**Folding adjustable weight bench with thigh pads and ankle rollers**

**Who and why**
- For people who train at home with dumbbells and also want sit-ups and back extensions, without buying two machines.
- It stands in a spare room or garage, indoors, among sweat and some damp, and is used several times a week.

**Volume and cost**
- 20,000 a year.
- Ex-works cost aim: €50, carton included.

**What it must do**
- Backrest: at least four settings, including one at 55° or steeper, one level and one at least 15° below level.
- Lifting the empty backrest at its far end takes 50 N at most.
- Thigh pads adjust over at least 70 mm, in steps of 50 mm or less.
- It folds for storage without tools, and stays locked both open and folded.

**Size and mass**
- In use, at any setting: at most 1,800 mm long and 450 mm wide.
- Seat top 380 to 480 mm above the floor.
- At most 22 kg.
- Shipped as a kit. No packed piece is longer than 800 mm, and the owner assembles it with ordinary hand tools.

**Loads**
- 3,000 N static in total, shared by seat and backrest, with no lasting bend.
- 500 N upward pull of the feet on the rollers.
- 500 N down on either thigh pad.
- 300 N down on the rollers, from someone stepping on them.

**The maker**
- A metal furniture firm with sheet, tube and wire working, presses, machining, welding, plating and painting, woodworking and sewing. It has regular suppliers of castings, mouldings, rubber, foam, springs, bearings and fasteners.

# The design

**What the loads ask of the frame**

I set the feet 1,430 mm apart. With all 3,000 N midway between them, the frame sees 3,000 × 1,430 / 4 = 1.07 kN·m. That sizes the main tube. The harsher case for the backrest is a user's whole load on the shoulders, so I check that too, although the brief shares the load.

**A spine that bends down behind the seat**

A level beam with a rear upright is the plain answer. But the backrest must fall 15° below level, and a 720 mm pad then drops about 190 mm at its end, into the beam. So the spine runs level under the seat and slopes down at 24.5° behind the hinge. The slope is also the rear leg.

In one piece this tube would be about 1.2 m long, against the 800 mm limit. I split it: a 70 × 40 × 1.8 mm beam with one bend, and a 65 × 35 × 2 mm leg sliding 115 mm into it. One M10 bolt across and two M8 bolts from top to bottom hold them. The beam's section modulus is 5.2 cm³, so the stress is 1.07 kN·m / 5.2 cm³ = about 210 MPa. S235 would leave almost nothing for the peaks at the bend, so I use S355.

**Holding the backrest**

A gas spring costs too much for a €50 bench. A pin through a quadrant at 100 mm radius would see 3,000 × 547 / 100 = 16 kN from the shoulders, and the user would have to draw it while holding the backrest up. A prop dropping into a ladder needs neither. Raise the backrest, and the bar at the prop's foot rides over a tooth's sloping back and drops in front of it.

Four pairs of 4 mm teeth on the sides of the rear leg, 117 mm apart, give 62, 43, 25 and 0°. The prop is 343 mm long from bolt to bar and hangs 278 mm from the hinge. With the backrest level its line passes 180 mm from the hinge, so the shoulder load puts 3,000 × 547 / 180 = 9.1 kN into it. Past the last tooth a stud on the prop stands on the leg and the bar bears under the rails. That is the fifth setting, 21° below level.

Two 25 × 25 × 2 mm S355 rails carry the pad. With 3,000 N on the shoulders, 270 mm past the prop's tie, they bend under 0.81 kN·m. With the backrest level, the prop also pushes 6.7 kN along them, 30 mm below their middle, which adds 0.20 kN·m: 1.01 kN·m / 2.38 cm³ = 424 MPa, and the push itself adds 6.7 kN / 3.5 cm² = 19 MPa. That is past yield. Their screw holes are kept away from the tie.

**A front leg that folds but does not rock**

For storage the front leg folds under the beam, which takes the rollers in from the front. In use, a user on the seat's front edge puts 2.2 kN on the front foot, which tries to spread the legs with 2.2 kN × 321 mm = 0.71 kN·m. If a pinned brace alone resisted, the 1.25 mm of play in its lower hole would let the foot move nearly 6 mm.

So the leg carries a U bracket that cradles the beam's nose. Its floor lies 0.3 mm under the beam and bears after about 1.6 mm at the foot. The brace backs it up once its own play is taken up. One lock pin holds the leg open, and the same pin holds it folded, 120.5° round.

**Thigh pads and rollers**

A separate mast for the thigh pads would be one more tube to make and fix. Instead a 60 × 20 mm post slides in the front leg, a 70 × 30 × 1.5 mm tube. A 10 mm pin holds it at three heights 40 mm apart. At the top one 125 mm of post is still inside, and a spring pin stops it from being pulled out.

The roller arm turns on one bolt in a U lug. A 500 N pull at 144 mm presses its 18 mm tail on the lug's floor with 500 × 144 / 18 = 4 kN. The leg's 1.5 mm front wall should not take that alone, so a 64 mm wide plate spreads it toward the side walls.

**Pads**

Seat and backrest are 60 mm thick: 12 mm plywood, foam, and a sewn PU leather cover. Steel tee nuts go in from the foam side, so the pads screw on from below.

**Making 20,000 a year**

- Tubes are stock sections, sawn and drilled in jigs. Only the beam is bent, once, at a 200 mm radius.
- Three lugs and eight teeth per bench mean 60,000 and 160,000 a year, which pays for press dies. The shapes are flat or simple U bends in 3 and 4 mm strip.
- Frames are MIG welded, then powder coated 80 microns thick. Sliding fits allow for the coat, and the backrest's hinge is drilled out in line after welding.
- Boards are routed, cushions moulded in foam, and covers cut and sewn.
- Caps and guides are moulded in polypropylene, with draft and snap barbs.

**Bought parts**

Hinges turn on the plain shanks of M10 class 8.8 bolts with lock nuts. Detent pins, spring pins, tube plugs, tee nuts, staples and piping are catalogue items.

**Order of assembly**

1. Weld and coat the frames; build the pads.
2. Bolt the feet to the legs and push on their caps.
3. Join the rear leg and the front leg to the beam, then fit the brace.
4. Screw on the seat.
5. Hang the prop in the back frame, bolt that to the hinge and screw on the backrest.
6. Slide in the post with its thigh pads and pin it.
7. Bolt on the roller arm, push on the rollers and tap in their caps.

**Check against the brief**

The model that follows doesn't have the changes asked for below. It can't be released without the backrest's stronger tubes; the beam waits for the buyer.

- Length: met. 1,553 mm with the backrest at 43°, and about 1,625 mm at its longest, with the backrest level; the limit is 1,800 mm.
- Width: met, 400 mm of the 450 mm allowed.
- Seat height: met, 435 mm, within 380 to 480 mm.
- Mass: not yet shown to stay within 22 kg. The design figure is 18 kg; adding up the pieces, with the foam at 150 kg/m³, gives 20 kg. The backrest's stronger tubes bring that to 21.6 kg, which leaves only 0.4 kg for a stronger beam, rear leg and joint, should the buyer want them. To be confirmed on the scales, with the backrest's stronger tubes in.
- Backrest settings: met, five, from 62° to 21° below level, one of them level; four were asked for, reaching 55° and 15° below.
- Lifting force: met by estimate. About 6 kg with its centre halfway along needs some 30 N, and the stronger tubes make that 37 N, against 50 N.
- Thigh pads: met along the post, 80 mm in 40 mm steps, against 70 and 50 mm. As the post leans, that is 67 mm in height.
- Folding: met; two pins, no tools. The folded rollers still hang about 350 mm below the beam's centreline, so the bench does not pack flat.
- Packed length: met. The backrest is the longest piece, at about 727 mm of the 800 mm allowed.
- Hand tools: met; spanners and hex keys.
- 3,000 N with no lasting bend: missed, read strictly. The main sections stay below yield under the shared load, but I expect small spots at the beam's bend to yield and the tube edges in the rear joint to bed in, leaving about 1 mm of sag. To be tested. Question to the buyer: may that 1 mm stand? If not, the beam needs a thicker wall, the rear leg a size that still slides into it, and their joint a longer overlap, at more mass and cost.
- Roller and thigh pad loads: to be tested. The roller arm sees 500 × 144 / 1,190 = 61 MPa.
- Sweat, damp and regular use: not shown. The blackened bolts must be zinc plated, the finishes tested for corrosion, and the frame and hinges under repeated load.
- Cost: not costed; that must be done against the €50 before release. The single bend, stock tubes, catalogue hardware and the ladder without a spring serve it.

Weak spots, all still open:

- With everything on the shoulders, the rails go past yield when the backrest is level. In the lowest setting that same load would take the prop past yield, to about 375 MPa. A backrest that gives way drops its user under the dumbbells, so both need stronger tubes (deeper ones would foul the seat and the rear leg). Rails of 50 × 25 × 2 mm and a prop of 40 × 20 × 2.5 mm, in S355, would see 236 and 208 MPa. But with their fittings they add 1.6 kg to a bench that has to be held up while its front leg folds. Still to be worked out is where to save that mass, or how the leg can fold without the lift; then the backrest must be tested under that load.
- With the backrest level, the gap to the seat opens to about 80 mm, and in the lowest setting it is wider still. It closes as the backrest rises and can pinch a hand, so it needs a soft guard.
- A hard pull takes a foot cap off, because its barbs slope to leave the mould. A screw should hold each one.
- The brace's ends stay open, since the bolt and the pin leave no room for plugs. A longer tube would foul the lugs as it turns, so its edges must be rounded.

design.py (build123d, millimetres) builds the pieces and their assembly, and ends with product, the parts list, where each made piece names the folder of its shop programs. Its other words: bodies: what moves as one, the first standing still; joins: how the copies of a body hold; joints: a tree, each at 0 in the pose drawn; after: joints that move first; holds_by: the pair that keeps a setting, or hand, or load; stops: copies that meet at the end of a range; order: each copy with the way it comes from, and how far; show: about six seconds of the product at work; prop: only held or worked on; carries: the load of its use; yearly: how many are made in a year; spec: the ratings, loads, sizes and flows of such a product. Part 1 of 2:

FILE: design.py
"""Folding weight bench: ladder backrest, sliding thigh pads and ankle rollers. Front is the roller end (-x)."""
from collections import namedtuple
from math import acos, asin, atan2, cos, degrees, dist, hypot, radians, sin, sqrt, tan

from build123d import *


# Welded steel tube to EN 10305: width, depth, wall; or diameter, wall. Outside corners have a radius of two walls.
BEAM_TUBE, REAR_TUBE = (70, 40, 1.8), (65, 35, 2)  # they telescope with 1.4 of play, for their tolerances and the seam's bead
FRONT_TUBE, PROP_TUBE, SQUARE_TUBE, HEAVY_TUBE = (70, 30, 1.5), (25, 20, 2), (25, 25, 1.5), (25, 25, 2)
FOOT_TUBE, BRACE_TUBE = (50, 1.2), (25, 1.5)
POST_TUBE, TIE_TUBE, AXLE_TUBE, PIVOT_TUBE = (60, 20, 1.5), (40, 20, 1.5), (20, 1.5), (16, 3)
SLEEVE_TUBE, SLEEVE_HOLE = (12, 1.5), 12.2  # stands inside a tube that an M8 bolt clamps
SQUARE = SQUARE_TUBE[0]
THICK, PLATE_T = 3, 4  # strip for the pressed pieces, bent at a radius of one thickness, and for the flat ones
HOLE_8, HOLE_10 = 8.5, 10.5  # clearance for ISO M8 and M10 bolts
PIN_10 = 10.3  # for a 10 mm detent pin, whose ball catches on it, or an M10 bolt's plain shank; coated, it is 0.15 over them
SIDE_PLAY = 0.6  # each side of a hinge, before coating
PLASTIC, DRAFT, BARB, BARB_HOLE = 2.5, 1, 0.7, 6  # moulded wall and draft; barbs snap into holes in the tubes

# Feet
FOOT_SPAN, WIDTH, FOOT_BOLT_Y = 1430, 400, 52
CAP_D, CAP_L, CAP_RIBS, CAP_BARBS, CAP_BARB_W, CAP_BARB_AT = 62, 38, 24, 4, 2.8, 26  # ribs and barbs
SADDLE_L, SADDLE_ARC = 136, 90
FOOT_Z, FOOT_L, SADDLE_R = CAP_D / 2, WIDTH - 2 * PLASTIC, FOOT_TUBE[0] / 2 + THICK

# Beam and rear leg; distances down the slope count from the knee
BEAM_Z, BEAM_NOSE, BEND_R, SLOPE_ANGLE, BEAM_TAIL = 330, 238, 200, 24.5, 185
CROSS_BOLT, TOP_BOLTS = 150, [(132, 20), (168, -20)]
REAR_START = 70  # the rear leg reaches into the beam
KNEE_X = FOOT_SPAN - (BEAM_Z - FOOT_Z) / tan(radians(SLOPE_ANGLE))
REAR_L = (BEAM_Z - FOOT_Z) / sin(radians(SLOPE_ANGLE))
BEND_REACH = BEND_R * tan(radians(SLOPE_ANGLE / 2))
FIRST_TOOTH, TOOTH_PITCH = 248, 117
TEETH = [FIRST_TOOTH + k * TOOTH_PITCH for k in range(4)]  # a pair at each, on the leg's sides
TOOTH_H, TOOTH_TOP, TOOTH_BACK, TOOTH_TOE, TOOTH_LAP = 21, 12, 60, 16, 12
TOOTH_SEAT_R = 10.5  # a little wider than the catch bar

# Front leg; distances up the leg count from the foot's axis
LEG_ANGLE, LEG_L, ARM_AT, BRACE_AT = 57, 425, 235, 107
LOCK_X, FOLD_X, BRACE_X = 256, 321, 452  # lock pin, fold bolt and brace bolt, along the beam
CHEEK_X, CHEEK_R, CHEEK_TOP, CHEEK_TAIL, FLOOR_END = 176, 15.5, 20.5, 30, 283  # the fold bracket
FLOOR_PLAY = 0.3  # between that floor and the beam, before coating, so that the lock pin goes in before they meet
FOLDED, STOW_R, STOW_ANGLE = 120.5, 22, 150  # the leg's swing, and from the fold bolt to the beam's hole in which the lock pin then holds it
LUG_W, LUG_H, LUG_GAP, LUG_HOLE, TAIL = 40, 35, 27, 22, 13.5  # a tube in a lug ends TAIL past its bolt
BRACE_HOLE = 12.5  # at the brace's pin, to take up the errors of both weldments
CHEEK_Y = BEAM_TUBE[0] / 2 + SIDE_PLAY
FLOOR_Z = -BEAM_TUBE[1] / 2 - FLOOR_PLAY - THICK
FLOOR_START = (BEAM_Z + FLOOR_Z + THICK - FOOT_Z) / tan(radians(LEG_ANGLE)) + FRONT_TUBE[1] / 2 / sin(radians(LEG_ANGLE))

# Thigh pad post, which slides in the front leg and is pinned at three heights
POST_START, POST_TOP, POST_PIN, POST_STEPS = 260, 481, 393, (-40, 0, 40)
POST_STOP, POST_STOP_Y = 344, 20  # a spring pin that meets the guide just past the top height
GUIDE_L, GUIDE_LIP, GUIDE_BARB_AT, GUIDE_BARB_HOLE, GLIDE_L, SLIDE_PLAY = 25, 3, 19, 9, 16, 0.4
SPRING_PIN = (4, 0.8, 24)  # ISO 8752: diameter, wall, length
PLATE_L, PLATE_W = 76, 52  # under each thigh pad

# Rollers. Their arm lies along the floor of its lug: its weight lays it on the floor's front edge, and the feet pull its tail onto the floor.
ARM_L, AXLE_L, ARM_OUT, ARM_LEAN = 144, 379, 22, 12  # the bolt stands ARM_OUT off the lug's plate; the floor leans down from square to the leg
ARM_PLATE_AT, ARM_PLATE_L, ARM_PLATE_W = 238, 44, 64  # spreads the lug's load to the leg's side walls
ARM_FRONT, ARM_TAIL, ARM_CHEEK, ARM_PLAY = 22, 18, 18, 0.7  # from the bolt, and between arm and floor
ARM_FLOOR = SQUARE / 2 + ARM_PLAY
ARM_DROOP, ARM_RISE = (degrees(acos(SQUARE / 2 / hypot(ARM_FLOOR, ARM_FRONT)) - atan2(ARM_FRONT, ARM_FLOOR)),
                       degrees(asin(ARM_FLOOR / hypot(ARM_TAIL, SQUARE / 2)) - atan2(SQUARE / 2, ARM_TAIL)))
ROLLER_D, ROLLER_L, ROLLER_Y, ROLLER_EDGE, NECK = 100, 170, 101, 16, 3
PLEATS, PLEAT_R, BUTTON_D, BUTTON_H = 14, 6, 62, 8
FOAM_BORE, STEM_L, STEM_BARB_AT = 19, 24, 18  # the foam is stretched over the axle

# Backrest; distances along it count from the hinge
HINGE_ANGLE, PAD_START, STUD_AT, STUD_D, STUD_H = 15, 20, 131, 16, 16
PROP_AT, PROP_L = 278, 343  # with these the last tooth holds the backrest level
RAIL_START, RAIL_END, RAIL_SCREWS, KEY_HOLE, PIVOT_L = -15, 630, (90, 590), 14, 71  # the rails reach past the folded prop's bar
CATCH_D, CATCH_L, COPE = 20, 92, 4  # the bar at the prop's foot; depth of a notched tube end
RAIL_Y, RAIL_Z = PIVOT_L / 2 + SIDE_PLAY + SQUARE / 2, PIVOT_TUBE[0] / 2 + SQUARE / 2
TIE_L, TIE_Z = 2 * RAIL_Y - SQUARE, RAIL_Z + (SQUARE - TIE_TUBE[1]) / 2  # joins the rails, and the prop's lug hangs under it
PROP_Z = TIE_Z - TIE_TUBE[1] / 2 - LUG_HOLE

# Pads. Each has a boxed cover: a face panel sewn with piping to a border strip, which is turned under the board and stapled.
PAD_H, CORNER, EDGE_R, SEAM_Z, PIPING_R = 60, 30, 10, 55, 2
SKIN, BOARD, SKIRT_Z, WRAP, SEAM_GAP, SEAM_LAP, STAPLE_IN, STAPLE_PITCH = 1, 12, 20, 20, 0.4, 10, 11, 22
PLEAT_BEND = 18  # a border rounds each corner in two bends, with a tab between them in place of pleats
TEE_HOLE = 10  # for the barrel of an M8 tee nut
SEAT_END, SEAT_SCREWS, CROSS_L = 728, (467, 655), 246  # the seat is screwed to two cross tubes
SEAT_SCREW_Y = 90
THIGH_L, THIGH_W, THIGH_Y, THIGH_TILT, THIGH_CORNER = 200, 152, 120, 10, 22
CARRIER_L = 2 * THIGH_Y + PLATE_W  # it runs under the whole of each plate
NOSE_TOP_R, NOSE_R, NOSE_ANGLE, NOSE_START = 55, 28, 35, 123
THIGH_BOARD_L, THIGH_SCREWS = 165, (35, 85)
BOARD_Z, RIM_Z, WALL_Z = SKIN, 2 * SKIN, 3 * SKIN  # a board's rim is rebated for the cover, so its middle bolts down solid
# length, widths at the hinge end and the far end, reach and radius of the fall toward the hinge, screws
Pad = namedtuple("Pad", "length near far fall fall_r screws")
SEAT = Pad(354, 284, 284, 75, 250, [(SEAT_END - x, y) for x in SEAT_SCREWS for y in (-SEAT_SCREW_Y, SEAT_SCREW_Y)])
BACK = Pad(722, 288, 232, 85, 160, [(x - PAD_START, y) for x in RAIL_SCREWS for y in (-RAIL_Y, RAIL_Y)])

SIDES = (-1, 1)
UP, DOWN = (Align.CENTER, Align.CENTER, Align.MIN), (Align.CENTER, Align.CENTER, Align.MAX)
NEAR, FAR, FLIP, ALONG = Rot(90, 0, 0), Rot(-90, 0, 0), Rot(180, 0, 0), Rot(0, 90, 0)  # turn z to -y, +y, -z, +x


def frame(x, z, angle):
    """A place on the centre plane whose x rises at this angle."""
    return Pos(x, 0, z) * Rot(0, -angle, 0)


def xz(place):
    return place.position.X, place.position.Z


def bearing(a, b):
    return degrees(atan2(b[1] - a[1], b[0] - a[0]))


LEG = frame(0, FOOT_Z, LEG_ANGLE)
SLOPE = frame(KNEE_X, BEAM_Z, -SLOPE_ANGLE)
HINGE = xz(frame(KNEE_X - BEND_REACH, BEAM_Z - BEND_R, 90 - HINGE_ANGLE) * Pos(BEND_R + BEAM_TUBE[1] / 2 + PIVOT_TUBE[0] / 2, 0, 0))


def ladder(tooth, lift=0):
    """The angles of backrest and prop with the catch bar seated at this tooth."""
    bar = xz(SLOPE * Pos(tooth - CATCH_D / 2, 0, REAR_TUBE[1] / 2 + CATCH_D / 2 + lift))
    span, arm = dist(HINGE, bar), hypot(PROP_AT, PROP_Z)
    tilt = bearing(HINGE, bar) + degrees(acos((span**2 + arm**2 - PROP_L**2) / (2 * span * arm)) - atan2(PROP_Z, PROP_AT))
    return tilt, bearing(xz(frame(*HINGE, tilt) * Pos(PROP_AT, 0, PROP_Z)), bar)


def decline():
    """Past the last tooth the stud stands on the leg, and the catch bar bears under the rails: the angles of rails to leg, and prop to rails."""
    tuck = degrees(asin((RAIL_Z - SQUARE / 2 - CATCH_D / 2 - PROP_Z) / PROP_L))
    x, z = xz(frame(PROP_AT, PROP_Z, tuck) * Pos(STUD_AT, 0, -PROP_TUBE[1] / 2 - STUD_H))
    rise = REAR_TUBE[1] / 2 - xz(SLOPE.inverse() * frame(*HINGE, 0))[1]
    return degrees(asin(rise / hypot(x, z)) - atan2(z, x)), tuck


(TILT, PROP_ANGLE), (LOW_TILT, PROP_TUCK) = ladder(TEETH[1]), decline()
STUD_BEVEL = LOW_TILT + PROP_TUCK
REST = frame(*HINGE, TILT)
TIE = REST * Pos(PROP_AT, 0, TIE_Z)
LUGS = [TIE * FLIP * Pos(0, 0, TIE_TUBE[1] / 2), LEG * Pos(BRACE_AT, 0, -FRONT_TUBE[1] / 2) * FLIP, Pos(BRACE_X, 0, BEAM_Z - BEAM_TUBE[1] / 2) * FLIP]
PROP_EYE, LOW_EYE, HIGH_EYE = (xz(lug * Pos(0, 0, LUG_HOLE)) for lug in LUGS)
PROP = frame(*PROP_EYE, PROP_ANGLE)
BRACE, BRACE_L = frame(*HIGH_EYE, bearing(HIGH_EYE, LOW_EYE)), dist(HIGH_EYE, LOW_EYE)
ARM_EYE = xz(LEG * Pos(ARM_AT, 0, FRONT_TUBE[1] / 2 + THICK + ARM_OUT))
ARM_LUG, ARM = frame(*ARM_EYE, LEG_ANGLE - 90 + ARM_LEAN), frame(*ARM_EYE, LEG_ANGLE + 90 + ARM_LEAN + ARM_DROOP)
CARRIER = LEG * Pos(POST_TOP, 0, 0) * Rot(0, THIGH_TILT, 0) * Pos(SQUARE / 2, 0, 0)


# ---- Tubes

def box_section(tube):
    width, depth, wall = tube
    with BuildSketch() as section:
        RectangleRounded(width, depth, 2 * wall)
        RectangleRounded(width - 2 * wall, depth - 2 * wall, wall, mode=Mode.SUBTRACT)
    return section.sketch


def box_tube(tube, start, end):
    with BuildPart() as part:
        with BuildSketch(Plane.YZ.offset(start)):
            add(box_section(tube))
        extrude(amount=end - start)
    return part.part


def round_tube(tube, length, turn=NEAR):
    with BuildPart() as part:
        with Locations(turn):
            Cylinder(tube[0] / 2, length)
            Cylinder(tube[0] / 2 - tube[1], length, mode=Mode.SUBTRACT)
    return part.part


def drilled(blank, holes):
    """holes: (place, diameter, depth), each drilled down its place's z."""
    with BuildPart() as part:
        add(blank)
        for place, diameter, depth in holes:
            with Locations(place):
                Cylinder(diameter / 2, depth, align=DOWN, mode=Mode.SUBTRACT)
    return part.part


def across(x, width, diameter, place=Pos()):
    return place * Pos(x, -width / 2, 0) * NEAR, diameter, width


def down(x, y, depth, diameter, place=Pos()):
    return place * Pos(x, y, depth / 2), diameter, depth


def sleeved(x, y, tube, place=Pos()):
    """A bolt hole through a tube, opened out in the top wall for a sleeve."""
    depth = tube[-2]
    return [down(x, y, depth, HOLE_8, place), (place * Pos(x, y, depth / 2), SLEEVE_HOLE, 2 * tube[-1])]


def keyed(x, tube):
    """A pad's screw passes through a square tube's lower wall and clamps its upper one."""
    return [down(x, 0, SQUARE, HOLE_8), (Pos(x, 0, -SQUARE / 2) * FLIP, KEY_HOLE, 2 * tube[2])]


LEVEL = Pos(0, 0, BEAM_Z)
BEAM_HOLES = [across(LOCK_X, BEAM_TUBE[0], HOLE_10, LEVEL), across(FOLD_X, BEAM_TUBE[0], PIN_10, LEVEL), across(STOW_R, BEAM_TUBE[0], HOLE_10, frame(FOLD_X, BEAM_Z, STOW_ANGLE)),
              across(CROSS_BOLT, BEAM_TUBE[0], HOLE_10, SLOPE), *(down(*at, BEAM_TUBE[1], HOLE_8, SLOPE) for at in TOP_BOLTS)]
REAR_HOLES = [across(CROSS_BOLT, REAR_TUBE[0], HOLE_10), *(hole for at in TOP_BOLTS for hole in sleeved(*at, REAR_TUBE))]
LEG_HOLES = [across(POST_PIN, FRONT_TUBE[0], PIN_10), down(LEG_L - GUIDE_BARB_AT, 0, FRONT_TUBE[1], GUIDE_BARB_HOLE)]
POST_HOLES = [*(down(x, y, POST_TUBE[1], SPRING_PIN[0]) for x, y in ((POST_START + GLIDE_L / 2, 0), (POST_STOP, POST_STOP_Y))),
              *(across(POST_PIN - step, POST_TUBE[0], HOLE_10) for step in POST_STEPS)]
GLIDE_HOLES = [down(GLIDE_L / 2, 0, POST_TUBE[1], SPRING_PIN[0], ALONG)]
FOOT_HOLES = [*(hole for side in SIDES for hole in sleeved(0, side * FOOT_BOLT_Y, FOOT_TUBE)),
              *(down(0, side * (FOOT_L / 2 - CAP_BARB_AT), FOOT_TUBE[0], BARB_HOLE, turn) for side in SIDES for turn in (Pos(), ALONG))]
AXLE_HOLES = [down(0, side * (AXLE_L / 2 - STEM_BARB_AT), AXLE_TUBE[0], BARB_HOLE) for side in SIDES]
SADDLE_HOLES = [(Pos(0, side * FOOT_BOLT_Y, SADDLE_R), HOLE_8, 2 * THICK) for side in SIDES]
CROSS_HOLES = [hole for side in SIDES for hole in keyed(side * SEAT_SCREW_Y, SQUARE_TUBE)]
RAIL_HOLES = [hole for x in RAIL_SCREWS for hole in keyed(x, HEAVY_TUBE)]
BRACE_HOLES = [across(0, BRACE_TUBE[0], PIN_10), across(BRACE_L, BRACE_TUBE[0], BRACE_HOLE)]
PIVOT_HOLES = [across(0, SQUARE, PIN_10)]  # in the prop and the roller arm
ARM_LUG_HOLES = [across(0, LUG_GAP + 2 * THICK, PIN_10)]
LEG_SLEEVE_L, FOOT_SLEEVE_L = REAR_TUBE[1] - REAR_TUBE[2], 47

# Tube ends coped to sit on a round: (place along the tube, diameter)
REAR_COPES, LEG_COPES = [(REAR_L, 2 * SADDLE_R)], [(0, 2 * SADDLE_R)]
PROP_COPES, ARM_COPES = [(PROP_L, CATCH_D)], [(ARM_L, AXLE_TUBE[0])]
REAR_SPAN, LEG_SPAN = (REAR_START, REAR_L - SADDLE_R + 2 * COPE), (SADDLE_R - 2 * COPE, LEG_L)
PROP_SPAN, ARM_SPAN = (-TAIL, PROP_L - CATCH_D / 2 + COPE), (-ARM_TAIL, ARM_L - COPE)


def coped(tube, span, copes, holes):
    return drilled(box_tube(tube, *span), [across(x, tube[0], d) for x, d in copes] + holes)


def make_beam():
    with BuildPart() as beam:
        with BuildLine(Plane.XZ):
            FilletPolyline((BEAM_NOSE, BEAM_Z), (KNEE_X, BEAM_Z), xz(SLOPE * Pos(BEAM_TAIL, 0, 0)), radius=BEND_R)
        with BuildSketch(Plane.YZ.offset(BEAM_NOSE)):
            with Locations((0, BEAM_Z)):
                add(box_section(BEAM_TUBE))
        sweep()
    return drilled(beam.part, BEAM_HOLES)


def make_rear_leg():
    return coped(REAR_TUBE, REAR_SPAN, REAR_COPES, REAR_HOLES)


def make_front_leg():
    return coped(FRONT_TUBE, LEG_SPAN, LEG_COPES, LEG_HOLES)


def make_prop():
    return coped(PROP_TUBE, PROP_SPAN, PROP_COPES, PIVOT_HOLES)


def make_roller_arm():
    return coped(HEAVY_TUBE, ARM_SPAN, ARM_COPES, PIVOT_HOLES)


def make_post():
    with BuildPart() as post:
        add(box_tube(POST_TUBE, POST_START, POST_TOP + POST_TUBE[1]))
        split(bisect_by=Plane(Pos(POST_TOP, 0, 0) * Rot(0, 90 + THIGH_TILT, 0)), keep=Keep.BOTTOM)
    return drilled(post.part, POST_HOLES)


def make_rail():
    return drilled(box_tube(HEAVY_TUBE, RAIL_START, RAIL_END), RAIL_HOLES)


def make_rail_tie():
    return box_tube(TIE_TUBE, -TIE_L / 2, TIE_L / 2)


def make_carrier():
    return box_tube(SQUARE_TUBE, -CARRIER_L / 2, CARRIER_L / 2)


def make_cross_tube():
    return drilled(box_tube(SQUARE_TUBE, -CROSS_L / 2, CROSS_L / 2), CROSS_HOLES)


def make_brace():
    return drilled(round_tube(BRACE_TUBE, BRACE_L + 2 * TAIL, Pos(BRACE_L / 2, 0, 0) * ALONG), BRACE_HOLES)


def make_foot():
    return drilled(round_tube(FOOT_TUBE, FOOT_L), FOOT_HOLES)


def make_axle():
    return drilled(round_tube(AXLE_TUBE, AXLE_L), AXLE_HOLES)


def make_catch_bar():
    with BuildPart() as bar:
        Cylinder(CATCH_D / 2, CATCH_L, rotation=(90, 0, 0))
    return bar.part


def make_stud():
    """The lowered backrest stands on it. Its end is sawn askew, to lie flat on the leg."""
    with BuildPart() as stud:
        Cylinder(STUD_D / 2, 2 * STUD_H, align=DOWN)
        split(bisect_by=Plane(Pos(0, 0, -STUD_H) * Rot(0, STUD_BEVEL, 0)))
    return stud.part


def make_sleeve(length):
    return round_tube(SLEEVE_TUBE, length)


def make_hinge_tube(length):
    """The pivot tube and the hinge eyes, drilled out to fit the bolt's shank."""
    return drilled(round_tube(PIVOT_TUBE, length), [across(0, length, PIN_10)])


# ---- Pressed steel

def rounded(corners):
    """A face through corners (x, y) or (x, y, radius)."""
    with BuildSketch() as outline:
        Polygon(*(corner[:2] for corner in corners), align=None)
        for x, y, radius in (corner for corner in corners if len(corner) == 3):
            fillet(outline.vertices().sort_by_distance((x, y, 0))[0], radius)
    face = outline.face()
    return face if face.normal_at().Z > 0 else -face


def channel(half, height, t):
    """The section of a U that stands on y = 0, 2 x half wide inside."""
    return rounded([(-half - t, height), (-half - t, 0, 2 * t), (half + t, 0, 2 * t), (half + t, height), (half, height), (half, t, t), (-half, t, t), (-half, height)])


def make_lug():
    with BuildPart() as lug:
        with BuildSketch(Plane.YZ):
            add(channel(LUG_GAP / 2, LUG_H, THICK))
        extrude(amount=LUG_W / 2, both=True)
        fillet(lug.edges().filter_by(Axis.Y).group_by(Axis.Z)[-1], THICK)
    return drilled(lug.part, [across(0, LUG_GAP + 2 * THICK, PIN_10, Pos(0, 0, LUG_HOLE))])


def leg_face(z):
    """Where the face of the plate on the leg lies, seen from the arm's bolt."""
    return ARM_OUT / cos(radians(ARM_LEAN)) + z * tan(radians(ARM_LEAN)), z


ARM_BASE = -ARM_FLOOR - THICK
ARM_HEEL, ARM_TOP = leg_face(ARM_BASE)[0], ARM_CHEEK / cos(radians(ARM_LEAN))
ARM_SIDE = [(ARM_HEEL, THICK - ARM_FLOOR), leg_face(3 * THICK - ARM_FLOOR), (*xz(frame(0, 0, -ARM_LEAN) * Pos(ARM_OUT, 0, ARM_CHEEK)), THICK),
            (-ARM_FRONT, ARM_TOP + ARM_FRONT * tan(radians(ARM_LEAN)), THICK)]


def make_arm_lug():
    with BuildPart() as lug:
        with BuildSketch(Plane.YZ):
            with Locations((0, ARM_BASE)):
                add(channel(LUG_GAP / 2, 2 * LUG_H, THICK))
        extrude(amount=LUG_W, both=True)
        with BuildSketch(Plane.XZ):
            add(rounded([(ARM_HEEL, ARM_BASE), *ARM_SIDE, (-ARM_FRONT, ARM_BASE)]))
        extrude(amount=LUG_GAP, both=True, mode=Mode.INTERSECT)
    return drilled(lug.part, ARM_LUG_HOLES)


def make_arm_plate():
    with BuildPart() as plate:
        with BuildSketch():
            RectangleRounded(ARM_PLATE_L, ARM_PLATE_W, 2 * THICK)
        extrude(amount=THICK)
    return plate.part


CHEEK_LEAN = (CHEEK_R + CHEEK_TOP) / tan(radians(LEG_ANGLE))
CHEEK = [(FLOOR_END, -CHEEK_R, 1.5), (FOLD_X + CHEEK_TAIL, -CHEEK_R, CHEEK_R), (FOLD_X + CHEEK_TAIL, CHEEK_TOP, 3 * THICK),
         (CHEEK_X + CHEEK_LEAN, CHEEK_TOP, THICK), (CHEEK_X, -CHEEK_R, THICK), (FLOOR_START, -CHEEK_R, 1.5)]

CHEEK_HOLES = [(LOCK_X, 0), (FOLD_X, 0), xz(frame(FOLD_X, 0, STOW_ANGLE - FOLDED) * Pos(STOW_R, 0, 0))]  # the last meets the beam's when folded


def make_fold_bracket():
    """Cradles the beam's nose. Its floor meets the beam's underside just past each of the lock pin's two places."""
    with BuildPart() as bracket:
        with BuildSketch(Plane.YZ):
            with Locations((0, FLOOR_Z)):
                add(channel(CHEEK_Y, CHEEK_TOP - FLOOR_Z, THICK))
        extrude(amount=FOLD_X + 2 * CHEEK_TAIL)
        with BuildSketch(Plane.XZ):
            add(rounded([(FLOOR_END, FLOOR_Z), *CHEEK, (FLOOR_START, FLOOR_Z)]))
        extrude(amount=BEAM_TUBE[0], both=True, mode=Mode.INTERSECT)
    return drilled(bracket.part, [across(x, 2 * (CHEEK_Y + THICK), PIN_10, Pos(0, 0, z)) for x, z in CHEEK_HOLES])


TOOTH_EASE = (TOOTH_SEAT_R - CATCH_D / 2) * (1 - cos(radians(45)))

TOOTH = [(-TOOTH_TOE - TOOTH_LAP / tan(radians(TOOTH_BACK)), -TOOTH_LAP, 3), (TOOTH_TOP + (TOOTH_H + TOOTH_LAP) / tan(radians(TOOTH_BACK)), -TOOTH_LAP, 3),
         (TOOTH_TOP, TOOTH_H, 5), (TOOTH_EASE, TOOTH_H, 4), (TOOTH_EASE, -TOOTH_EASE, TOOTH_SEAT_R), (-TOOTH_TOE, -TOOTH_EASE, 8)]


def make_tooth():
    """y = 0 is the leg's top, on which the catch bar slides into the round seat at x = 0. It rides over the sloping back."""
    with BuildPart() as tooth:
        with BuildSketch():
            add(rounded(TOOTH))
        extrude(amount=PLATE_T)
    return tooth.part


def make_saddle():
    with BuildPart() as saddle:
        with BuildSketch(Plane(Rot(0, (SADDLE_ARC - 180) / 2, 0))):
            with Locations((SADDLE_R - THICK / 2, 0)):
                Rectangle(THICK, SADDLE_L)
        revolve(axis=Axis((0, 0, 0), (0, -1, 0)), revolution_arc=SADDLE_ARC)
    return drilled(saddle.part, SADDLE_HOLES)


PLATE_HOLES = [(x - sum(THIGH_SCREWS) / 2, 0) for x in THIGH_SCREWS]


def make_pad_plate():
    with BuildPart() as plate:
        with BuildSketch():
            RectangleRounded(PLATE_L, PLATE_W, 2 * THICK)
            with Locations(*PLATE_HOLES):
                Circle(HOLE_8 / 2, mode=Mode.SUBTRACT)
        extrude(amount=PLATE_T)
    return plate.part


# ---- Mouldings

def make_foot_cap():
    """The tube's end bears on z = 0. Ribs centre it; the wide ones have a barb, whose catch slopes so that it strips off the mould's core."""
    mouth, lean = PLASTIC - CAP_L, CAP_L * tan(radians(DRAFT))
    r, tip, catch = CAP_D / 2, FOOT_TUBE[0] / 2, BARB_HOLE / 2 - CAP_BARB_AT
    with BuildPart() as barb:
        with BuildSketch(Plane.XZ):
            Polygon((tip + 0.4, catch), (tip - BARB, catch - 1.1), (tip - BARB, catch - 2), (tip + 0.4, catch - BARB_HOLE), align=None)
        extrude(amount=CAP_BARB_W / 2, both=True)
    with BuildPart() as cap:
        with BuildSketch(Plane.XZ):
            add(rounded([(0, 0), (r - PLASTIC - lean, 0, 1.5), (r - PLASTIC, mouth), (r, mouth), (r - lean, PLASTIC, 4), (0, PLASTIC)]))
        revolve(axis=Axis.Z)
        with BuildSketch():
            for count, width in ((CAP_RIBS, 0.6 * PLASTIC), (CAP_BARBS, CAP_BARB_W + 0.6)):
                with PolarLocations(tip, count):
                    Rectangle(r - tip - PLASTIC / 2 - lean, width, align=(Align.MIN, Align.CENTER))
        extrude(amount=mouth + PLASTIC, taper=DRAFT / 2)
        with PolarLocations(0, CAP_BARBS):
            add(barb.part)
    return cap.part


def pip(hole):
    """A round barb for this hole in a wall at x = 0. Its lead-in is below, and its square catch above."""
    r = hole / 2 - 0.5
    with BuildPart() as part:
        with BuildSketch(Plane.XZ):
            Polygon((-1, -r), (-0.3, -r), (BARB, 0), (BARB, r), (-1, r), align=None)
        extrude(amount=r, both=True)
        Cylinder(r, 4, rotation=(0, 90, 0), mode=Mode.INTERSECT)
    return part.part


def make_roller_cap():
    """The axle's end bears on z = 0. The stem is slit, so that its two barbs can spring."""
    r, hub, inside = BUTTON_D / 2, AXLE_TUBE[0] / 2, BUTTON_H - PLASTIC
    stem = hub - AXLE_TUBE[1]
    with BuildPart() as cap:
        with BuildSketch(Plane.XZ):
            add(rounded([(0, inside), (stem - 2.1, inside, 1), (stem - 1.8, -STEM_L), (stem - 0.8, -STEM_L), (stem - 0.2, 2 - STEM_L), (stem, 0), (hub - 0.3, 0),
                         (hub, inside, 1), (r - PLASTIC - 0.3, inside, 3.5), (r - PLASTIC, 0), (r, 0), (r - 0.4, BUTTON_H, 6), (0, BUTTON_H)]))
        revolve(axis=Axis.Z)
        with BuildSketch(Plane.XY.offset(-STEM_L)):
            Rectangle(4, 2 * hub)
        extrude(amount=STEM_L - 2, taper=DRAFT, mode=Mode.SUBTRACT)
        with PolarLocations(0, 2):
            add(Pos(stem, 0, -STEM_BARB_AT) * pip(BARB_HOLE))
    return cap.part


def slice_of(tube, inset, radius=None):
    """The outline of a box tube, set in by inset."""
    return RectangleRounded(tube[1] - 2 * inset, tube[0] - 2 * inset, radius or 2 * tube[2] - inset)


def make_guide():
    """Lines the mouth of the front leg, on whose end it bears at z = 0."""
    with BuildPart() as guide:
        with BuildSketch():
            slice_of(FRONT_TUBE, 0)
        extrude(amount=GUIDE_LIP)
        with BuildSketch():
            slice_of(FRONT_TUBE, FRONT_TUBE[2], 7)
        extrude(amount=-GUIDE_L, taper=DRAFT / 2)
        with BuildSketch(Plane.XY.offset(-GUIDE_L)):
            slice_of(POST_TUBE, -SLIDE_PLAY)
            Rectangle(POST_TUBE[1] + 2 * SLIDE_PLAY + 4 * BARB, 24)  # room for the wall to spring behind each barb
        extrude(amount=GUIDE_L + GUIDE_LIP, taper=-DRAFT / 2, mode=Mode.SUBTRACT)
        with PolarLocations(0, 2):
            add(Pos(FRONT_TUBE[1] / 2 - FRONT_TUBE[2], 0, -GUIDE_BARB_AT) * pip(GUIDE_BARB_HOLE))
    return guide.part


def make_glide(holes=GLIDE_HOLES):
    """Pinned into the post's lower end at z = 0, it runs in the leg."""
    with BuildPart() as glide:
        with BuildSketch():
            slice_of(FRONT_TUBE, FRONT_TUBE[2] + SLIDE_PLAY)
        extrude(amount=PLASTIC + 1, taper=DRAFT)
        with BuildSketch():
            slice_of(POST_TUBE, POST_TUBE[2] + 0.1)
        extrude(amount=-GLIDE_L, taper=DRAFT / 2)
        with BuildSketch(Plane.XY.offset(-GLIDE_L)):
            slice_of(POST_TUBE, POST_TUBE[2] + 2, 1)
        extrude(amount=GLIDE_L, taper=DRAFT, mode=Mode.SUBTRACT)
        fillet(glide.edges(Select.LAST).group_by(Axis.Z)[-1], 0.6)
    return drilled(glide.part, holes)


# ---- Seat and backrest: x runs from the hinge end, z = 0 is the underside

def pad_corners(pad, inset):
    lean = atan2((pad.near - pad.far) / 2, pad.length)
    ends = [(x, pad.near / 2 - x * tan(lean) - inset / cos(lean)) for x in (inset, pad.length - inset)]
    return [(x, y, CORNER - inset) for x, y in [*((x, -y) for x, y in ends), *ends[::-1]]]


def pad_top(pad, inset):
    """What lies under the pad's top, which falls in an arc toward the hinge."""
    with BuildPart() as under:
        with BuildSketch(Plane.XZ):
            with Locations((pad.fall, PAD_H - pad.fall_r)):
                Circle(pad.fall_r - inset)
                Rectangle(pad.length, pad.fall_r - inset, align=(Align.MIN, Align.MIN))
        extrude(amount=pad.near, both=True)
    return under.part


def pad_shape(pad, inset, floor):
    with BuildPart() as shape:
        with BuildSketch(Plane.XY.offset(floor)):
            add(rounded(pad_corners(pad, inset + SKIN)))
        extrude(amount=PAD_H)
        add(pad_top(pad, inset), mode=Mode.INTERSECT)
        rim = [e for e in shape.edges() if e.bounding_box().min.Z > floor + SKIN and not (abs(e.center().X - pad.fall) < 0.01 and abs(e.center().Y) < 0.01)]
        fillet(rim, EDGE_R - inset)
    return shape.part


def flaps(seam):
    """What a border turns under the board, along each straight of its way round."""
    with BuildSketch(Plane.YZ) as section:
        with Locations((WRAP, SKIN)):
            add(channel(WRAP - SKIN, 2 * WALL_Z, SKIN))
        Rectangle(WRAP, WALL_Z, align=(Align.MIN, Align.MIN), mode=Mode.INTERSECT)
    return [Plane(e @ 0.5, x_dir=e % 0.5, z_dir=(0, 0, 1)) * extrude(section.sketch, e.length / 2 - SKIN, both=True) for e in seam.order_edges().filter_by(GeomType.LINE)]


def way_round(corners):
    return FilletPolyline(*(corner[:2] for corner in corners), radius=[corner[2] for corner in corners[1:-1]]).wire()


def panel(corners, z, thickness, holes, diameter):
    with BuildPart() as part:
        with BuildSketch(Plane.XY.offset(z)):
            add(rounded(corners))
            with Locations(*holes):
                Circle(diameter / 2, mode=Mode.SUBTRACT)
        extrude(amount=thickness)
    return part.part


def rebated(outline, middle, holes):
    with BuildPart() as board:
        add(panel(middle, BOARD_Z, BOARD, holes, TEE_HOLE))
        add(panel(outline, RIM_Z, BOARD_Z + BOARD - RIM_Z, holes, TEE_HOLE))
    return board.part


def make_board(pad):
    return rebated(pad_corners(pad, 2 * SKIN), pad_corners(pad, WRAP + SKIN), pad.screws)


def make_backing(pad):
    """Stapled on over the border's flaps"""
    return panel(pad_corners(pad, SKIN), 0, SKIN, pad.screws, HOLE_8)


def make_cushion(pad):
    return pad_shape(pad, SKIN, BOARD_Z + BOARD)


def make_face(pad):
    with BuildPart() as face:
        add(pad_shape(pad, 0, SKIRT_Z))
        add(make_cushion(pad), mode=Mode.SUBTRACT)
    return face.part


def under_seam(pad, rise=0):
    return pad_top(pad, 0).translate((0, 0, SEAM_Z + rise - PAD_H))


def border_line(pad, inset, lap=SEAM_LAP):
    """The corners of the border strip's way round the pad. Its ends are lapped and sewn at the hinge"""
    *corners, (_, y, radius) = pad_corners(pad, inset)
    over = inset - SKIN - SEAM_GAP
    points = [Vector(corner[:2]) for corner in [(inset, lap / 2), *corners, (over, y), (over, -lap / 2)]]
    bends = []
    for before, corner, after in zip(points, points[1:], points[2:]):
        turn = radians((corner - before).get_angle(after - corner))
        clip = radius * (tan(turn / 2) - tan(turn / 4))
        bends += [corner + (end - corner).normalized() * clip for end in (before, after)]
    return [(inset, lap / 2), *((p.X, p.Y, PLEAT_BEND - inset) for p in bends), (over, -lap / 2)]


def make_border(pad):
    hem = flaps(way_round(border_line(pad, 0, lap=0)))
    with BuildPart() as border:
        with BuildSketch(Plane.XY.offset(WALL_Z)):
            add(rounded(border_line(pad, 0) + border_line(pad, SKIN)[::-1]))
        extrude(amount=PAD_H)
        add(under_seam(pad), mode=Mode.INTERSECT)
        add(hem)
    return border.part


def piping(path):
    with BuildPart() as cord:
        with BuildSketch(Plane(path @ 0, z_dir=path % 0)):
            Circle(PIPING_R)
        sweep(path=path, is_frenet=True)
    return cord.part


def make_piping(pad):
    with BuildPart() as seam:
        with BuildSketch():
            add(rounded(pad_corners(pad, -SKIN / 2)))
        extrude(amount=2 * PAD_H)
        add(under_seam(pad, PIPING_R), mode=Mode.INTERSECT)
    return piping(Wire([e for e in seam.edges() if e.bounding_box().min.Z > SKIN and abs(e.center().X - pad.fall) + abs(e.center().Y) > SKIN]))


# ---- Thigh pads: x runs from the lower end to the nose, z = 0 is the underside

NOSE = [(THIGH_L, PAD_H, NOSE_TOP_R), (THIGH_L, SKIN - (THIGH_L - NOSE_START) * tan(radians(NOSE_ANGLE)), NOSE_R)]
NOSE_SIDE = [*NOSE, (NOSE_START - (WALL_Z - SKIN) / tan(radians(NOSE_ANGLE)), WALL_Z)]
TUCK_X = NOSE_START - WRAP


def thigh_corners(inset, end, radius=()):
    y = THIGH_W / 2 - inset
    return [(inset, -y, THIGH_CORNER - inset), (end, -y, *radius), (end, y, *radius), (inset, y, THIGH_CORNER - inset)]


THIGH_BOARD, THIGH_BACKING = thigh_corners(2 * SKIN, THIGH_BOARD_L, [5]), thigh_corners(SKIN, NOSE_START - 2 * SKIN, [5])
THIGH_MIDDLE = thigh_corners(WRAP + SKIN, TUCK_X - SKIN, [5])
THIGH_HOLES = [(x, 0) for x in THIGH_SCREWS]


def thigh_shape(inset, plan_inset):
    with BuildPart() as shape:
        with BuildSketch(Plane.XZ):
            add(rounded([(-WRAP, PAD_H), *NOSE, (NOSE_START, SKIN, 2 * SKIN), (-WRAP, SKIN)]))
            if inset:
                offset(amount=-inset)
        extrude(amount=THIGH_W, both=True)
        with BuildSketch():
            add(rounded(thigh_corners(plan_inset, 2 * THIGH_L)))
        extrude(amount=2 * PAD_H, both=True, mode=Mode.INTERSECT)
    return shape.part


def make_thigh_board():
    return rebated(THIGH_BOARD, THIGH_MIDDLE, THIGH_HOLES)


def make_thigh_backing():
    return panel(THIGH_BACKING, 0, SKIN, THIGH_HOLES, HOLE_8)


def make_thigh_cushion():
    """Lies on the board and curls round its end."""
    lip, top = NOSE_START + BOARD, BOARD_Z + BOARD
    with BuildPart() as cushion:
        add(thigh_shape(SKIN, SKIN))
        with BuildSketch(Plane.XZ):
            add(rounded([(0, -PAD_H), (lip, -PAD_H), (lip, RIM_Z), (THIGH_BOARD_L, RIM_Z), (THIGH_BOARD_L, top), (0, top)]))
        extrude(amount=THIGH_W, both=True, mode=Mode.SUBTRACT)
    return cushion.part


def make_thigh_face():
    with BuildPart() as face:
        add(thigh_shape(0, SKIN))
        add(thigh_shape(SKIN, 0), mode=Mode.SUBTRACT)
        Box(2 * TUCK_X, 2 * THIGH_W, PAD_H, mode=Mode.SUBTRACT)
    return face.part


def make_thigh_border():
    first, second, third, fourth = thigh_corners(0, TUCK_X)
    hem = flaps(way_round([third, fourth, first, second]))
    with BuildPart() as border:
        with BuildSketch():
            add(rounded(thigh_corners(0, 2 * THIGH_L)))
            add(rounded(thigh_corners(SKIN, 2 * THIGH_L)), mode=Mode.SUBTRACT)
        extrude(amount=2 * PAD_H, both=True)
        with BuildSketch(Plane.XZ):
            add(rounded([(-WRAP, PAD_H), *NOSE_SIDE, (-WRAP, WALL_Z)]))
        extrude(amount=THIGH_W, both=True, mode=Mode.INTERSECT)
        add(hem)
    return border.part


def make_thigh_piping():
    bends, y = [*NOSE[::-1], (-PIPING_R, PAD_H, THIGH_CORNER + PIPING_R)], THIGH_W / 2 + PIPING_R
    side = [(NOSE_START, SKIN), *(bend[:2] for bend in bends)]
    with BuildLine() as seam:
        FilletPolyline(*((x, -y, z) for x, z in side), *((x, y, z) for x, z in side[::-1]), radius=[r for *_, r in bends + bends[::-1]])
    return piping(seam.wire())


# ---- Rollers, about z

ROLLER_SKIRT = ROLLER_EDGE + SEAM_LAP
SLEEVE_L = ROLLER_L - 2 * ROLLER_EDGE
SLEEVE_ARCS, SLEEVE_STEP = (270, 90 + degrees(2 * SEAM_LAP / ROLLER_D)), SKIN + SEAM_GAP


def make_roller_foam():
    with BuildPart() as foam:
        Cylinder(ROLLER_D / 2 - 2 * SKIN, ROLLER_L - 2 * SKIN)
        fillet(foam.edges().filter_by(GeomType.CIRCLE), ROLLER_EDGE - SKIN)
        Hole(FOAM_BORE / 2)
    return foam.part


def make_roller_sleeve():
    """Its last quarter turn lies a step further out, and is lapped over its first edge and sewn"""
    r = (ROLLER_D - SKIN) / 2
    with BuildPart() as sleeve:
        for x, start, arc in ((0, 0, SLEEVE_ARCS[0]), (SLEEVE_STEP, *SLEEVE_ARCS)):
            with BuildSketch(Plane(Pos(x, 0, 0) * Rot(0, 0, start) * NEAR)):
                with Locations((r, 0)):
                    Rectangle(SKIN, SLEEVE_L)
            revolve(axis=Axis((x, 0, 0), (0, 0, 1)), revolution_arc=arc)
        with Locations((SLEEVE_STEP / 2, -r, 0)):
            Box(SLEEVE_STEP, SKIN, SLEEVE_L)
    return sleeve.part


def gathered(inset, depth, neck):
    """A roller's end at z = 0 with its pleats and neck, set in by inset."""
    r, ring = ROLLER_D / 2 - SKIN - inset, ROLLER_EDGE - PLEAT_R
    with BuildPart() as end:
        with BuildSketch(Plane.XZ):
            bore = AXLE_TUBE[0] / 2 + 2 * SKIN - inset
            add(rounded([(0, neck), (0, -depth), (r, -depth), (r, -inset, ROLLER_EDGE - inset), (bore, -inset), (bore, neck)]))
        revolve(axis=Axis.Z)
        with BuildPart(mode=Mode.PRIVATE) as pleat:
            with Locations(Pos(ROLLER_D / 2 - 2 * SKIN - ROLLER_EDGE, 0, 2 * SKIN - ROLLER_EDGE) * NEAR):
                Torus(ring, PLEAT_R - inset)
            split(bisect_by=Plane.XY.offset(-ROLLER_EDGE))
        with PolarLocations(0, PLEATS):
            add(pleat.part.rotate(Axis.Z, 180 / PLEATS))
    return end.part


def make_roller_end():
    """The cover's gathered end, sewn into the sleeve."""
    with BuildPart() as end:
        add(gathered(0, ROLLER_SKIRT, NECK))
        add(gathered(SKIN, ROLLER_SKIRT + SKIN, NECK + SKIN), mode=Mode.SUBTRACT)
    return end.part


# ---- Bought parts

HEX = {8: (13, 5.3, 6.8, 9.2), 10: (16, 6.4, 8.4, 11.4)}  # across flats, head, nut, nut with its insert
WASHER = {8: (8.4, 16, 1.6), 10: (10.5, 20, 2)}
STAPLE_T = 0.65
PIVOT_BOLT, FOLD_BOLT, LUG_BOLT = (150, 32), (105, 26), (60, 26)  # DIN 931 M10: length, and length of thread


def hexagon(flats, height):
    with BuildPart() as part:
        Cylinder(flats / 1.73, height, align=UP)
        chamfer(part.edges().filter_by(GeomType.CIRCLE), 0.07 * flats)
        with BuildSketch():
            RegularPolygon(flats / 2, 6, major_radius=False)
        extrude(amount=height, mode=Mode.INTERSECT)
    return part.part


def make_bolt(d, length):
    with BuildPart() as bolt:
        add(hexagon(*HEX[d][:2]))
        Cylinder(d / 2, length, align=DOWN)
        chamfer(bolt.edges().sort_by(Axis.Z)[0], 0.6)
    return bolt.part


def make_screw(d, length, head, height, edge, key):
    with BuildPart() as screw:
        Cylinder(head / 2, height, align=UP)
        fillet(screw.edges().sort_by(Axis.Z)[-1], edge)
        Cylinder(d / 2, length, align=DOWN)
        with BuildSketch(Plane.XY.offset(height)):
            RegularPolygon(key / 2, 6, major_radius=False)
        extrude(amount=-height / 2, mode=Mode.SUBTRACT)
    return screw.part


def make_nut(d):
    flats, _, height, overall = HEX[d]
    with BuildPart() as nut:
        add(hexagon(flats, height))
        Cylinder(0.47 * flats, overall, align=UP)
        fillet(nut.edges().sort_by(Axis.Z)[-1], 1)
        Hole(d / 2)
    return nut.part


def make_washer(d):
    bore, outside, t = WASHER[d]
    return round_tube((outside, (outside - bore) / 2), t, Pos(0, 0, t / 2))


def make_curved_washer():
    bore, outside, t = WASHER[8]
    with BuildPart() as washer:
        add(round_tube((2 * (SADDLE_R + t), t), 2 * outside, Pos(0, 0, -SADDLE_R) * NEAR))
        add(round_tube((outside, (outside - bore) / 2), outside, Pos()), mode=Mode.INTERSECT)
    return washer.part


def make_detent_pin(grip, ring=True):
    """A sprung ball just past the grip keeps it in."""
    d, shoulder = 10, 3
    with BuildPart() as pin:
        with Locations((0, 0, shoulder)):
            if ring:
                Box(d / 2, d, d, align=UP)
                with Locations(Pos(0, 0, 18.5) * NEAR):
                    Torus(11.5, 1)
            else:
                Cylinder(d, d / 2, align=UP)
                fillet(pin.edges().filter_by(GeomType.CIRCLE), d / 5)
        Cylinder(d / 2 + 2, shoulder, align=UP)
        Cylinder(d / 2, grip + d, align=DOWN)
        chamfer(pin.edges().sort_by(Axis.Z)[0], 0.15 * d)
        with Locations((0.32 * d, 0, -grip - d / 5)):
            Sphere(d / 5)
    return pin.part


def make_spring_pin():
    d, wall, length = SPRING_PIN
    with BuildPart() as pin:
        Cylinder(d / 2, length, align=DOWN)
        chamfer(pin.edges().filter_by(GeomType.CIRCLE), 0.75, wall / 2)
        Hole(d / 2 - wall)
        Box(0.48, d, length, align=(Align.CENTER, Align.MAX, Align.MAX), mode=Mode.SUBTRACT)
    return pin.part


def make_tee_nut():
    with BuildPart() as nut:
        Cylinder(11, 1.5, align=UP)
        Cylinder(4.9, 9.5, align=DOWN)
        Hole(4)
    return nut.part


def make_staple():
    crown, leg, t = 12.8, 8, STAPLE_T
    with BuildPart() as staple:
        with Locations((0, 0, t)):
            Box(crown, 0.95, leg, align=DOWN)
        Box(crown - 2 * t, 1, leg, align=DOWN, mode=Mode.SUBTRACT)
    return staple.part


def make_plug(tube):
    wall = tube[2]
    with BuildPart() as plug:
        with BuildSketch():
            slice_of(tube, 0)
        extrude(amount=4)
        fillet(plug.edges().group_by(Axis.Z)[-1], 1.6)
        with BuildSketch():
            slice_of(tube, wall - 0.04)
            Rectangle(SQUARE - 2 * wall - 5, SQUARE - 2 * wall - 5, mode=Mode.SUBTRACT)
        extrude(amount=-13)
    return plug.part


# ---- Where the copies go

FEET = [LEG * ALONG, SLOPE * Pos(REAR_L, 0, 0) * Rot(0, -90, 0)]
CAPS = [foot * turn * Pos(0, 0, FOOT_L / 2) for foot in FEET for turn in (NEAR, FAR)]
CROSS_TUBES = [place * Rot(0, 0, 90) for place in (*(Pos(x, 0, BEAM_Z + BEAM_TUBE[1] / 2 + SQUARE / 2) for x in SEAT_SCREWS), CARRIER)]
RAILS = [REST * Pos(0, side * RAIL_Y, RAIL_Z) for side in SIDES]
PLUGS = [tube * Rot(0, side * 90, 0) * Pos(0, 0, length / 2) for tube, length in zip(CROSS_TUBES, (CROSS_L, CROSS_L, CARRIER_L)) for side in SIDES]
RAIL_PLUGS = [rail * Pos(x, 0, 0) * Rot(0, side * 90, 0) for rail in RAILS for x, side in zip((RAIL_START, RAIL_END), SIDES)]
TOOTH_PLACES = [SLOPE * Pos(x, y, REAR_TUBE[1] / 2) * NEAR for x in TEETH for y in (-REAR_TUBE[0] / 2, REAR_TUBE[0] / 2 + PLATE_T)]
PLATES = [CARRIER * Pos(0, side * THIGH_Y, SQUARE / 2) for side in SIDES]

SPRING_PINS = [LEG * place * Pos(0, 0, (SPRING_PIN[2] - POST_TUBE[1]) / 2) * Rot(0, 0, 90) for place, *_ in POST_HOLES[:2]]
SEAT_PAD = Pos(SEAT_END, 0, BEAM_Z + BEAM_TUBE[1] / 2 + SQUARE) * Rot(0, 0, 180)
BACK_PAD = REST * Pos(PAD_START, 0, RAIL_Z + SQUARE / 2)
THIGH_PADS = [CARRIER * Pos(-sum(THIGH_SCREWS) / 2, side * THIGH_Y, SQUARE / 2 + PLATE_T) for side in SIDES]
ROLLERS = [ARM * Pos(ARM_L, 0, 0) * turn * Pos(0, 0, ROLLER_Y) for turn in (NEAR, FAR)]
LEG_SLEEVES = [SLOPE * Pos(*at, (REAR_TUBE[1] - LEG_SLEEVE_L) / 2) * NEAR for at in TOP_BOLTS]
FOOT_FLOOR = sqrt((FOOT_TUBE[0] / 2 - FOOT_TUBE[1]) ** 2 - (SLEEVE_TUBE[0] / 2) ** 2)
FOOT_SLEEVES = [foot * Pos(0, side * FOOT_BOLT_Y, FOOT_SLEEVE_L / 2 - FOOT_FLOOR) * NEAR for foot in FEET for side in SIDES]

def stapled(pad, corners):
    """A row of staples all round, driven until their crowns are flush with the cloth. At a corner one lies along the tab."""
    rows = [(edge, int(edge.length / STAPLE_PITCH)) for edge in rounded(corners).edges()]
    spots = [(edge, (k + 0.5) / count, 0 if edge.geom_type == GeomType.LINE else 90) for edge, count in rows for k in range(count)]
    return [pad * Pos(0, 0, STAPLE_T) * Location(Plane(edge @ at, x_dir=edge % at, z_dir=(0, 0, -1))) * Rot(0, 0, turn) for edge, at, turn in spots]


STAPLES = [stapled(SEAT_PAD, pad_corners(SEAT, STAPLE_IN)), stapled(BACK_PAD, pad_corners(BACK, STAPLE_IN)),
           *(stapled(pad, thigh_corners(STAPLE_IN, NOSE_START - STAPLE_IN, [THIGH_CORNER - STAPLE_IN])) for pad in THIGH_PADS)]
TEE_NUTS = [pad * Pos(*at, BOARD_Z + BOARD) for pad, holes in ((SEAT_PAD, SEAT.screws), (BACK_PAD, BACK.screws), *((pad, THIGH_HOLES) for pad in THIGH_PADS)) for at in holes]
# Under each tee nut, the face that its screw clamps
SCREWS = [nut * FLIP * Pos(0, 0, BOARD_Z + BOARD + steel) for nut, steel in zip(TEE_NUTS, [SQUARE_TUBE[2]] * 4 + [HEAVY_TUBE[2]] * 4 + [PLATE_T] * 4)]

# Through bolts: the face under the head's washer, and the grip
RAILS_W, BRACKET_W, LUG_OUT = 2 * RAIL_Y + SQUARE, 2 * (CHEEK_Y + THICK), LUG_GAP + 2 * THICK
M10_BOLTS = [(place * NEAR * Pos(0, 0, grip / 2), grip) for place, grip in
             ((REST, RAILS_W), (PROP, LUG_OUT), (Pos(FOLD_X, 0, BEAM_Z), BRACKET_W), (SLOPE * Pos(CROSS_BOLT, 0, 0), BEAM_TUBE[0]), (ARM, LUG_OUT), (BRACE, LUG_OUT))]
M8_BOLTS = [(SLOPE * Pos(x, y, BEAM_TUBE[1] / 2), BEAM_TUBE[1]) for x, y in TOP_BOLTS]
FOOT_BOLTS = [(foot * FLIP * Pos(0, y, FOOT_TUBE[0] / 2), FOOT_TUBE[0] + THICK) for foot in FEET for y in (-FOOT_BOLT_Y, FOOT_BOLT_Y)]
LOCK_PIN = Pos(LOCK_X, 0, BEAM_Z) * NEAR * Pos(0, 0, BRACKET_W / 2)
POST_LOCK = LEG * Pos(POST_PIN, 0, 0) * FAR * Pos(0, 0, FRONT_TUBE[0] / 2)
BRACE_PIN = LUGS[1] * Pos(0, 0, LUG_HOLE) * NEAR * Pos(0, 0, LUG_OUT / 2)


def on_washer(face, d):
    return face * Pos(0, 0, WASHER[d][2])


def far_face(face, grip):
    return face * FLIP * Pos(0, 0, grip)


def both_faces(bolts):
    return [place for face, grip in bolts for place in (face, far_face(face, grip))]


def copies(piece, places):
    return [place * piece for place in places]


if __name__ == "__main__":
    assembly = Compound(children=[
        Pos() * make_beam(),  # Beam-1
        SLOPE * make_rear_leg(),  # Rear leg-1
        LEG * make_front_leg(),  # Front leg-1
        LEVEL * make_fold_bracket(),  # Fold bracket-1
        BRACE * make_brace(),  # Brace-1
        *copies(make_lug(), LUGS),  # Lug
        LEG * Pos(ARM_PLATE_AT, 0, FRONT_TUBE[1] / 2) * make_arm_plate(),  # Arm plate-1
        ARM_LUG * make_arm_lug(),  # Arm lug-1
        *copies(make_tooth(), TOOTH_PLACES),  # Tooth
        *copies(make_saddle(), FEET),  # Saddle
        *copies(make_foot(), FEET),  # Foot
        *copies(make_foot_cap(), CAPS),  # Foot cap
        *copies(make_cross_tube(), CROSS_TUBES[:2]),  # Cross tube
        CROSS_TUBES[2] * make_carrier(),  # Carrier-1
        *copies(make_sleeve(LEG_SLEEVE_L), LEG_SLEEVES),  # Leg sleeve
        *copies(make_sleeve(FOOT_SLEEVE_L), FOOT_SLEEVES),  # Foot sleeve
        REST * make_hinge_tube(PIVOT_L),  # Pivot tube-1
        *copies(make_rail(), RAILS),  # Rail
        TIE * Rot(0, 0, 90) * make_rail_tie(),  # Rail tie-1
        *copies(make_hinge_tube(SQUARE), [rail * Pos(0, 0, -RAIL_Z) for rail in RAILS]),  # Hinge eye
        PROP * make_prop(),  # Prop-1
        PROP * Pos(PROP_L, 0, 0) * make_catch_bar(),  # Catch bar-1
        PROP * Pos(STUD_AT, 0, -PROP_TUBE[1] / 2) * make_stud(),  # Stud-1
        LEG * make_post(),  # Post-1
        LEG * Pos(LEG_L, 0, 0) * ALONG * make_guide(),  # Guide-1
        LEG * Pos(POST_START, 0, 0) * ALONG * FLIP * make_glide(),  # Glide-1
        *copies(make_pad_plate(), PLATES),  # Pad plate
        ARM * make_roller_arm(),  # Roller arm-1
        ARM * Pos(ARM_L, 0, 0) * make_axle(),  # Axle-1
        *copies(make_roller_foam(), ROLLERS),  # Roller foam
        *copies(make_roller_sleeve(), [roller * Rot(0, 0, turn) for roller, turn in zip(ROLLERS, (135, -135))]),  # Roller sleeve
        *copies(make_roller_end(), [roller * turn * Pos(0, 0, ROLLER_L / 2) for roller in ROLLERS for turn in (Pos(), FLIP)]),  # Roller end
        *copies(make_roller_cap(), [roller * Pos(0, 0, AXLE_L / 2 - ROLLER_Y) * Rot(0, 0, 90) for roller in ROLLERS]),  # Roller cap
        SEAT_PAD * make_board(SEAT),  # Seat board-1
        SEAT_PAD * make_cushion(SEAT),  # Seat cushion-1
        SEAT_PAD * make_face(SEAT),  # Seat face-1
        SEAT_PAD * make_border(SEAT),  # Seat border-1
        SEAT_PAD * make_piping(SEAT),  # Seat piping-1
        SEAT_PAD * make_backing(SEAT),  # Seat backing-1
        BACK_PAD * make_board(BACK),  # Back board-1
        BACK_PAD * make_cushion(BACK),  # Back cushion-1
        BACK_PAD * make_face(BACK),  # Back face-1
        BACK_PAD * make_border(BACK),  # Back border-1
        BACK_PAD * make_piping(BACK),  # Back piping-1
        BACK_PAD * make_backing(BACK),  # Back backing-1
        *copies(make_thigh_board(), THIGH_PADS),  # Thigh board
        *copies(make_thigh_cushion(), THIGH_PADS),  # Thigh cushion
        *copies(make_thigh_face(), THIGH_PADS),  # Thigh face
        *copies(make_thigh_border(), THIGH_PADS),  # Thigh border
        *copies(make_thigh_piping(), THIGH_PADS),  # Thigh piping
        *copies(make_thigh_backing(), THIGH_PADS),  # Thigh backing
        *copies(make_staple(), sum(STAPLES, [])),  # Staple
        *copies(make_spring_pin(), SPRING_PINS),  # Spring pin
        *copies(make_tee_nut(), TEE_NUTS),  # Tee nut
        *copies(make_plug(SQUARE_TUBE), PLUGS),  # Plug
        *copies(make_plug(HEAVY_TUBE), RAIL_PLUGS),  # Rail plug
        LOCK_PIN * make_detent_pin(80, ring=False),  # Lock pin-1
        POST_LOCK * make_detent_pin(75),  # Post pin-1
        BRACE_PIN * make_detent_pin(35),  # Brace pin-1
        on_washer(M10_BOLTS[0][0], 10) * make_bolt(10, PIVOT_BOLT[0]),  # Pivot bolt-1
        on_washer(M10_BOLTS[1][0], 10) * make_bolt(10, LUG_BOLT[0]),  # Prop bolt-1
        on_washer(M10_BOLTS[2][0], 10) * make_bolt(10, FOLD_BOLT[0]),  # Fold bolt-1
        on_washer(M10_BOLTS[3][0], 10) * make_bolt(10, 90),  # Cross bolt-1
        on_washer(M10_BOLTS[4][0], 10) * make_bolt(10, LUG_BOLT[0]),  # Arm bolt-1
        on_washer(M10_BOLTS[5][0], 10) * make_bolt(10, LUG_BOLT[0]),  # Brace bolt-1
        *copies(make_bolt(8, 55), [on_washer(face, 8) for face, _ in M8_BOLTS]),  # Top bolt
        *copies(make_screw(8, 70, 14, 4.4, 3.7, 5), [on_washer(face, 8) for face, _ in FOOT_BOLTS]),  # Foot bolt
        *copies(make_screw(8, 16, 13, 8, 0.8, 6), SCREWS[:4]),  # Seat screw
        *copies(make_screw(8, 16, 13, 8, 0.8, 6), SCREWS[4:8]),  # Back screw
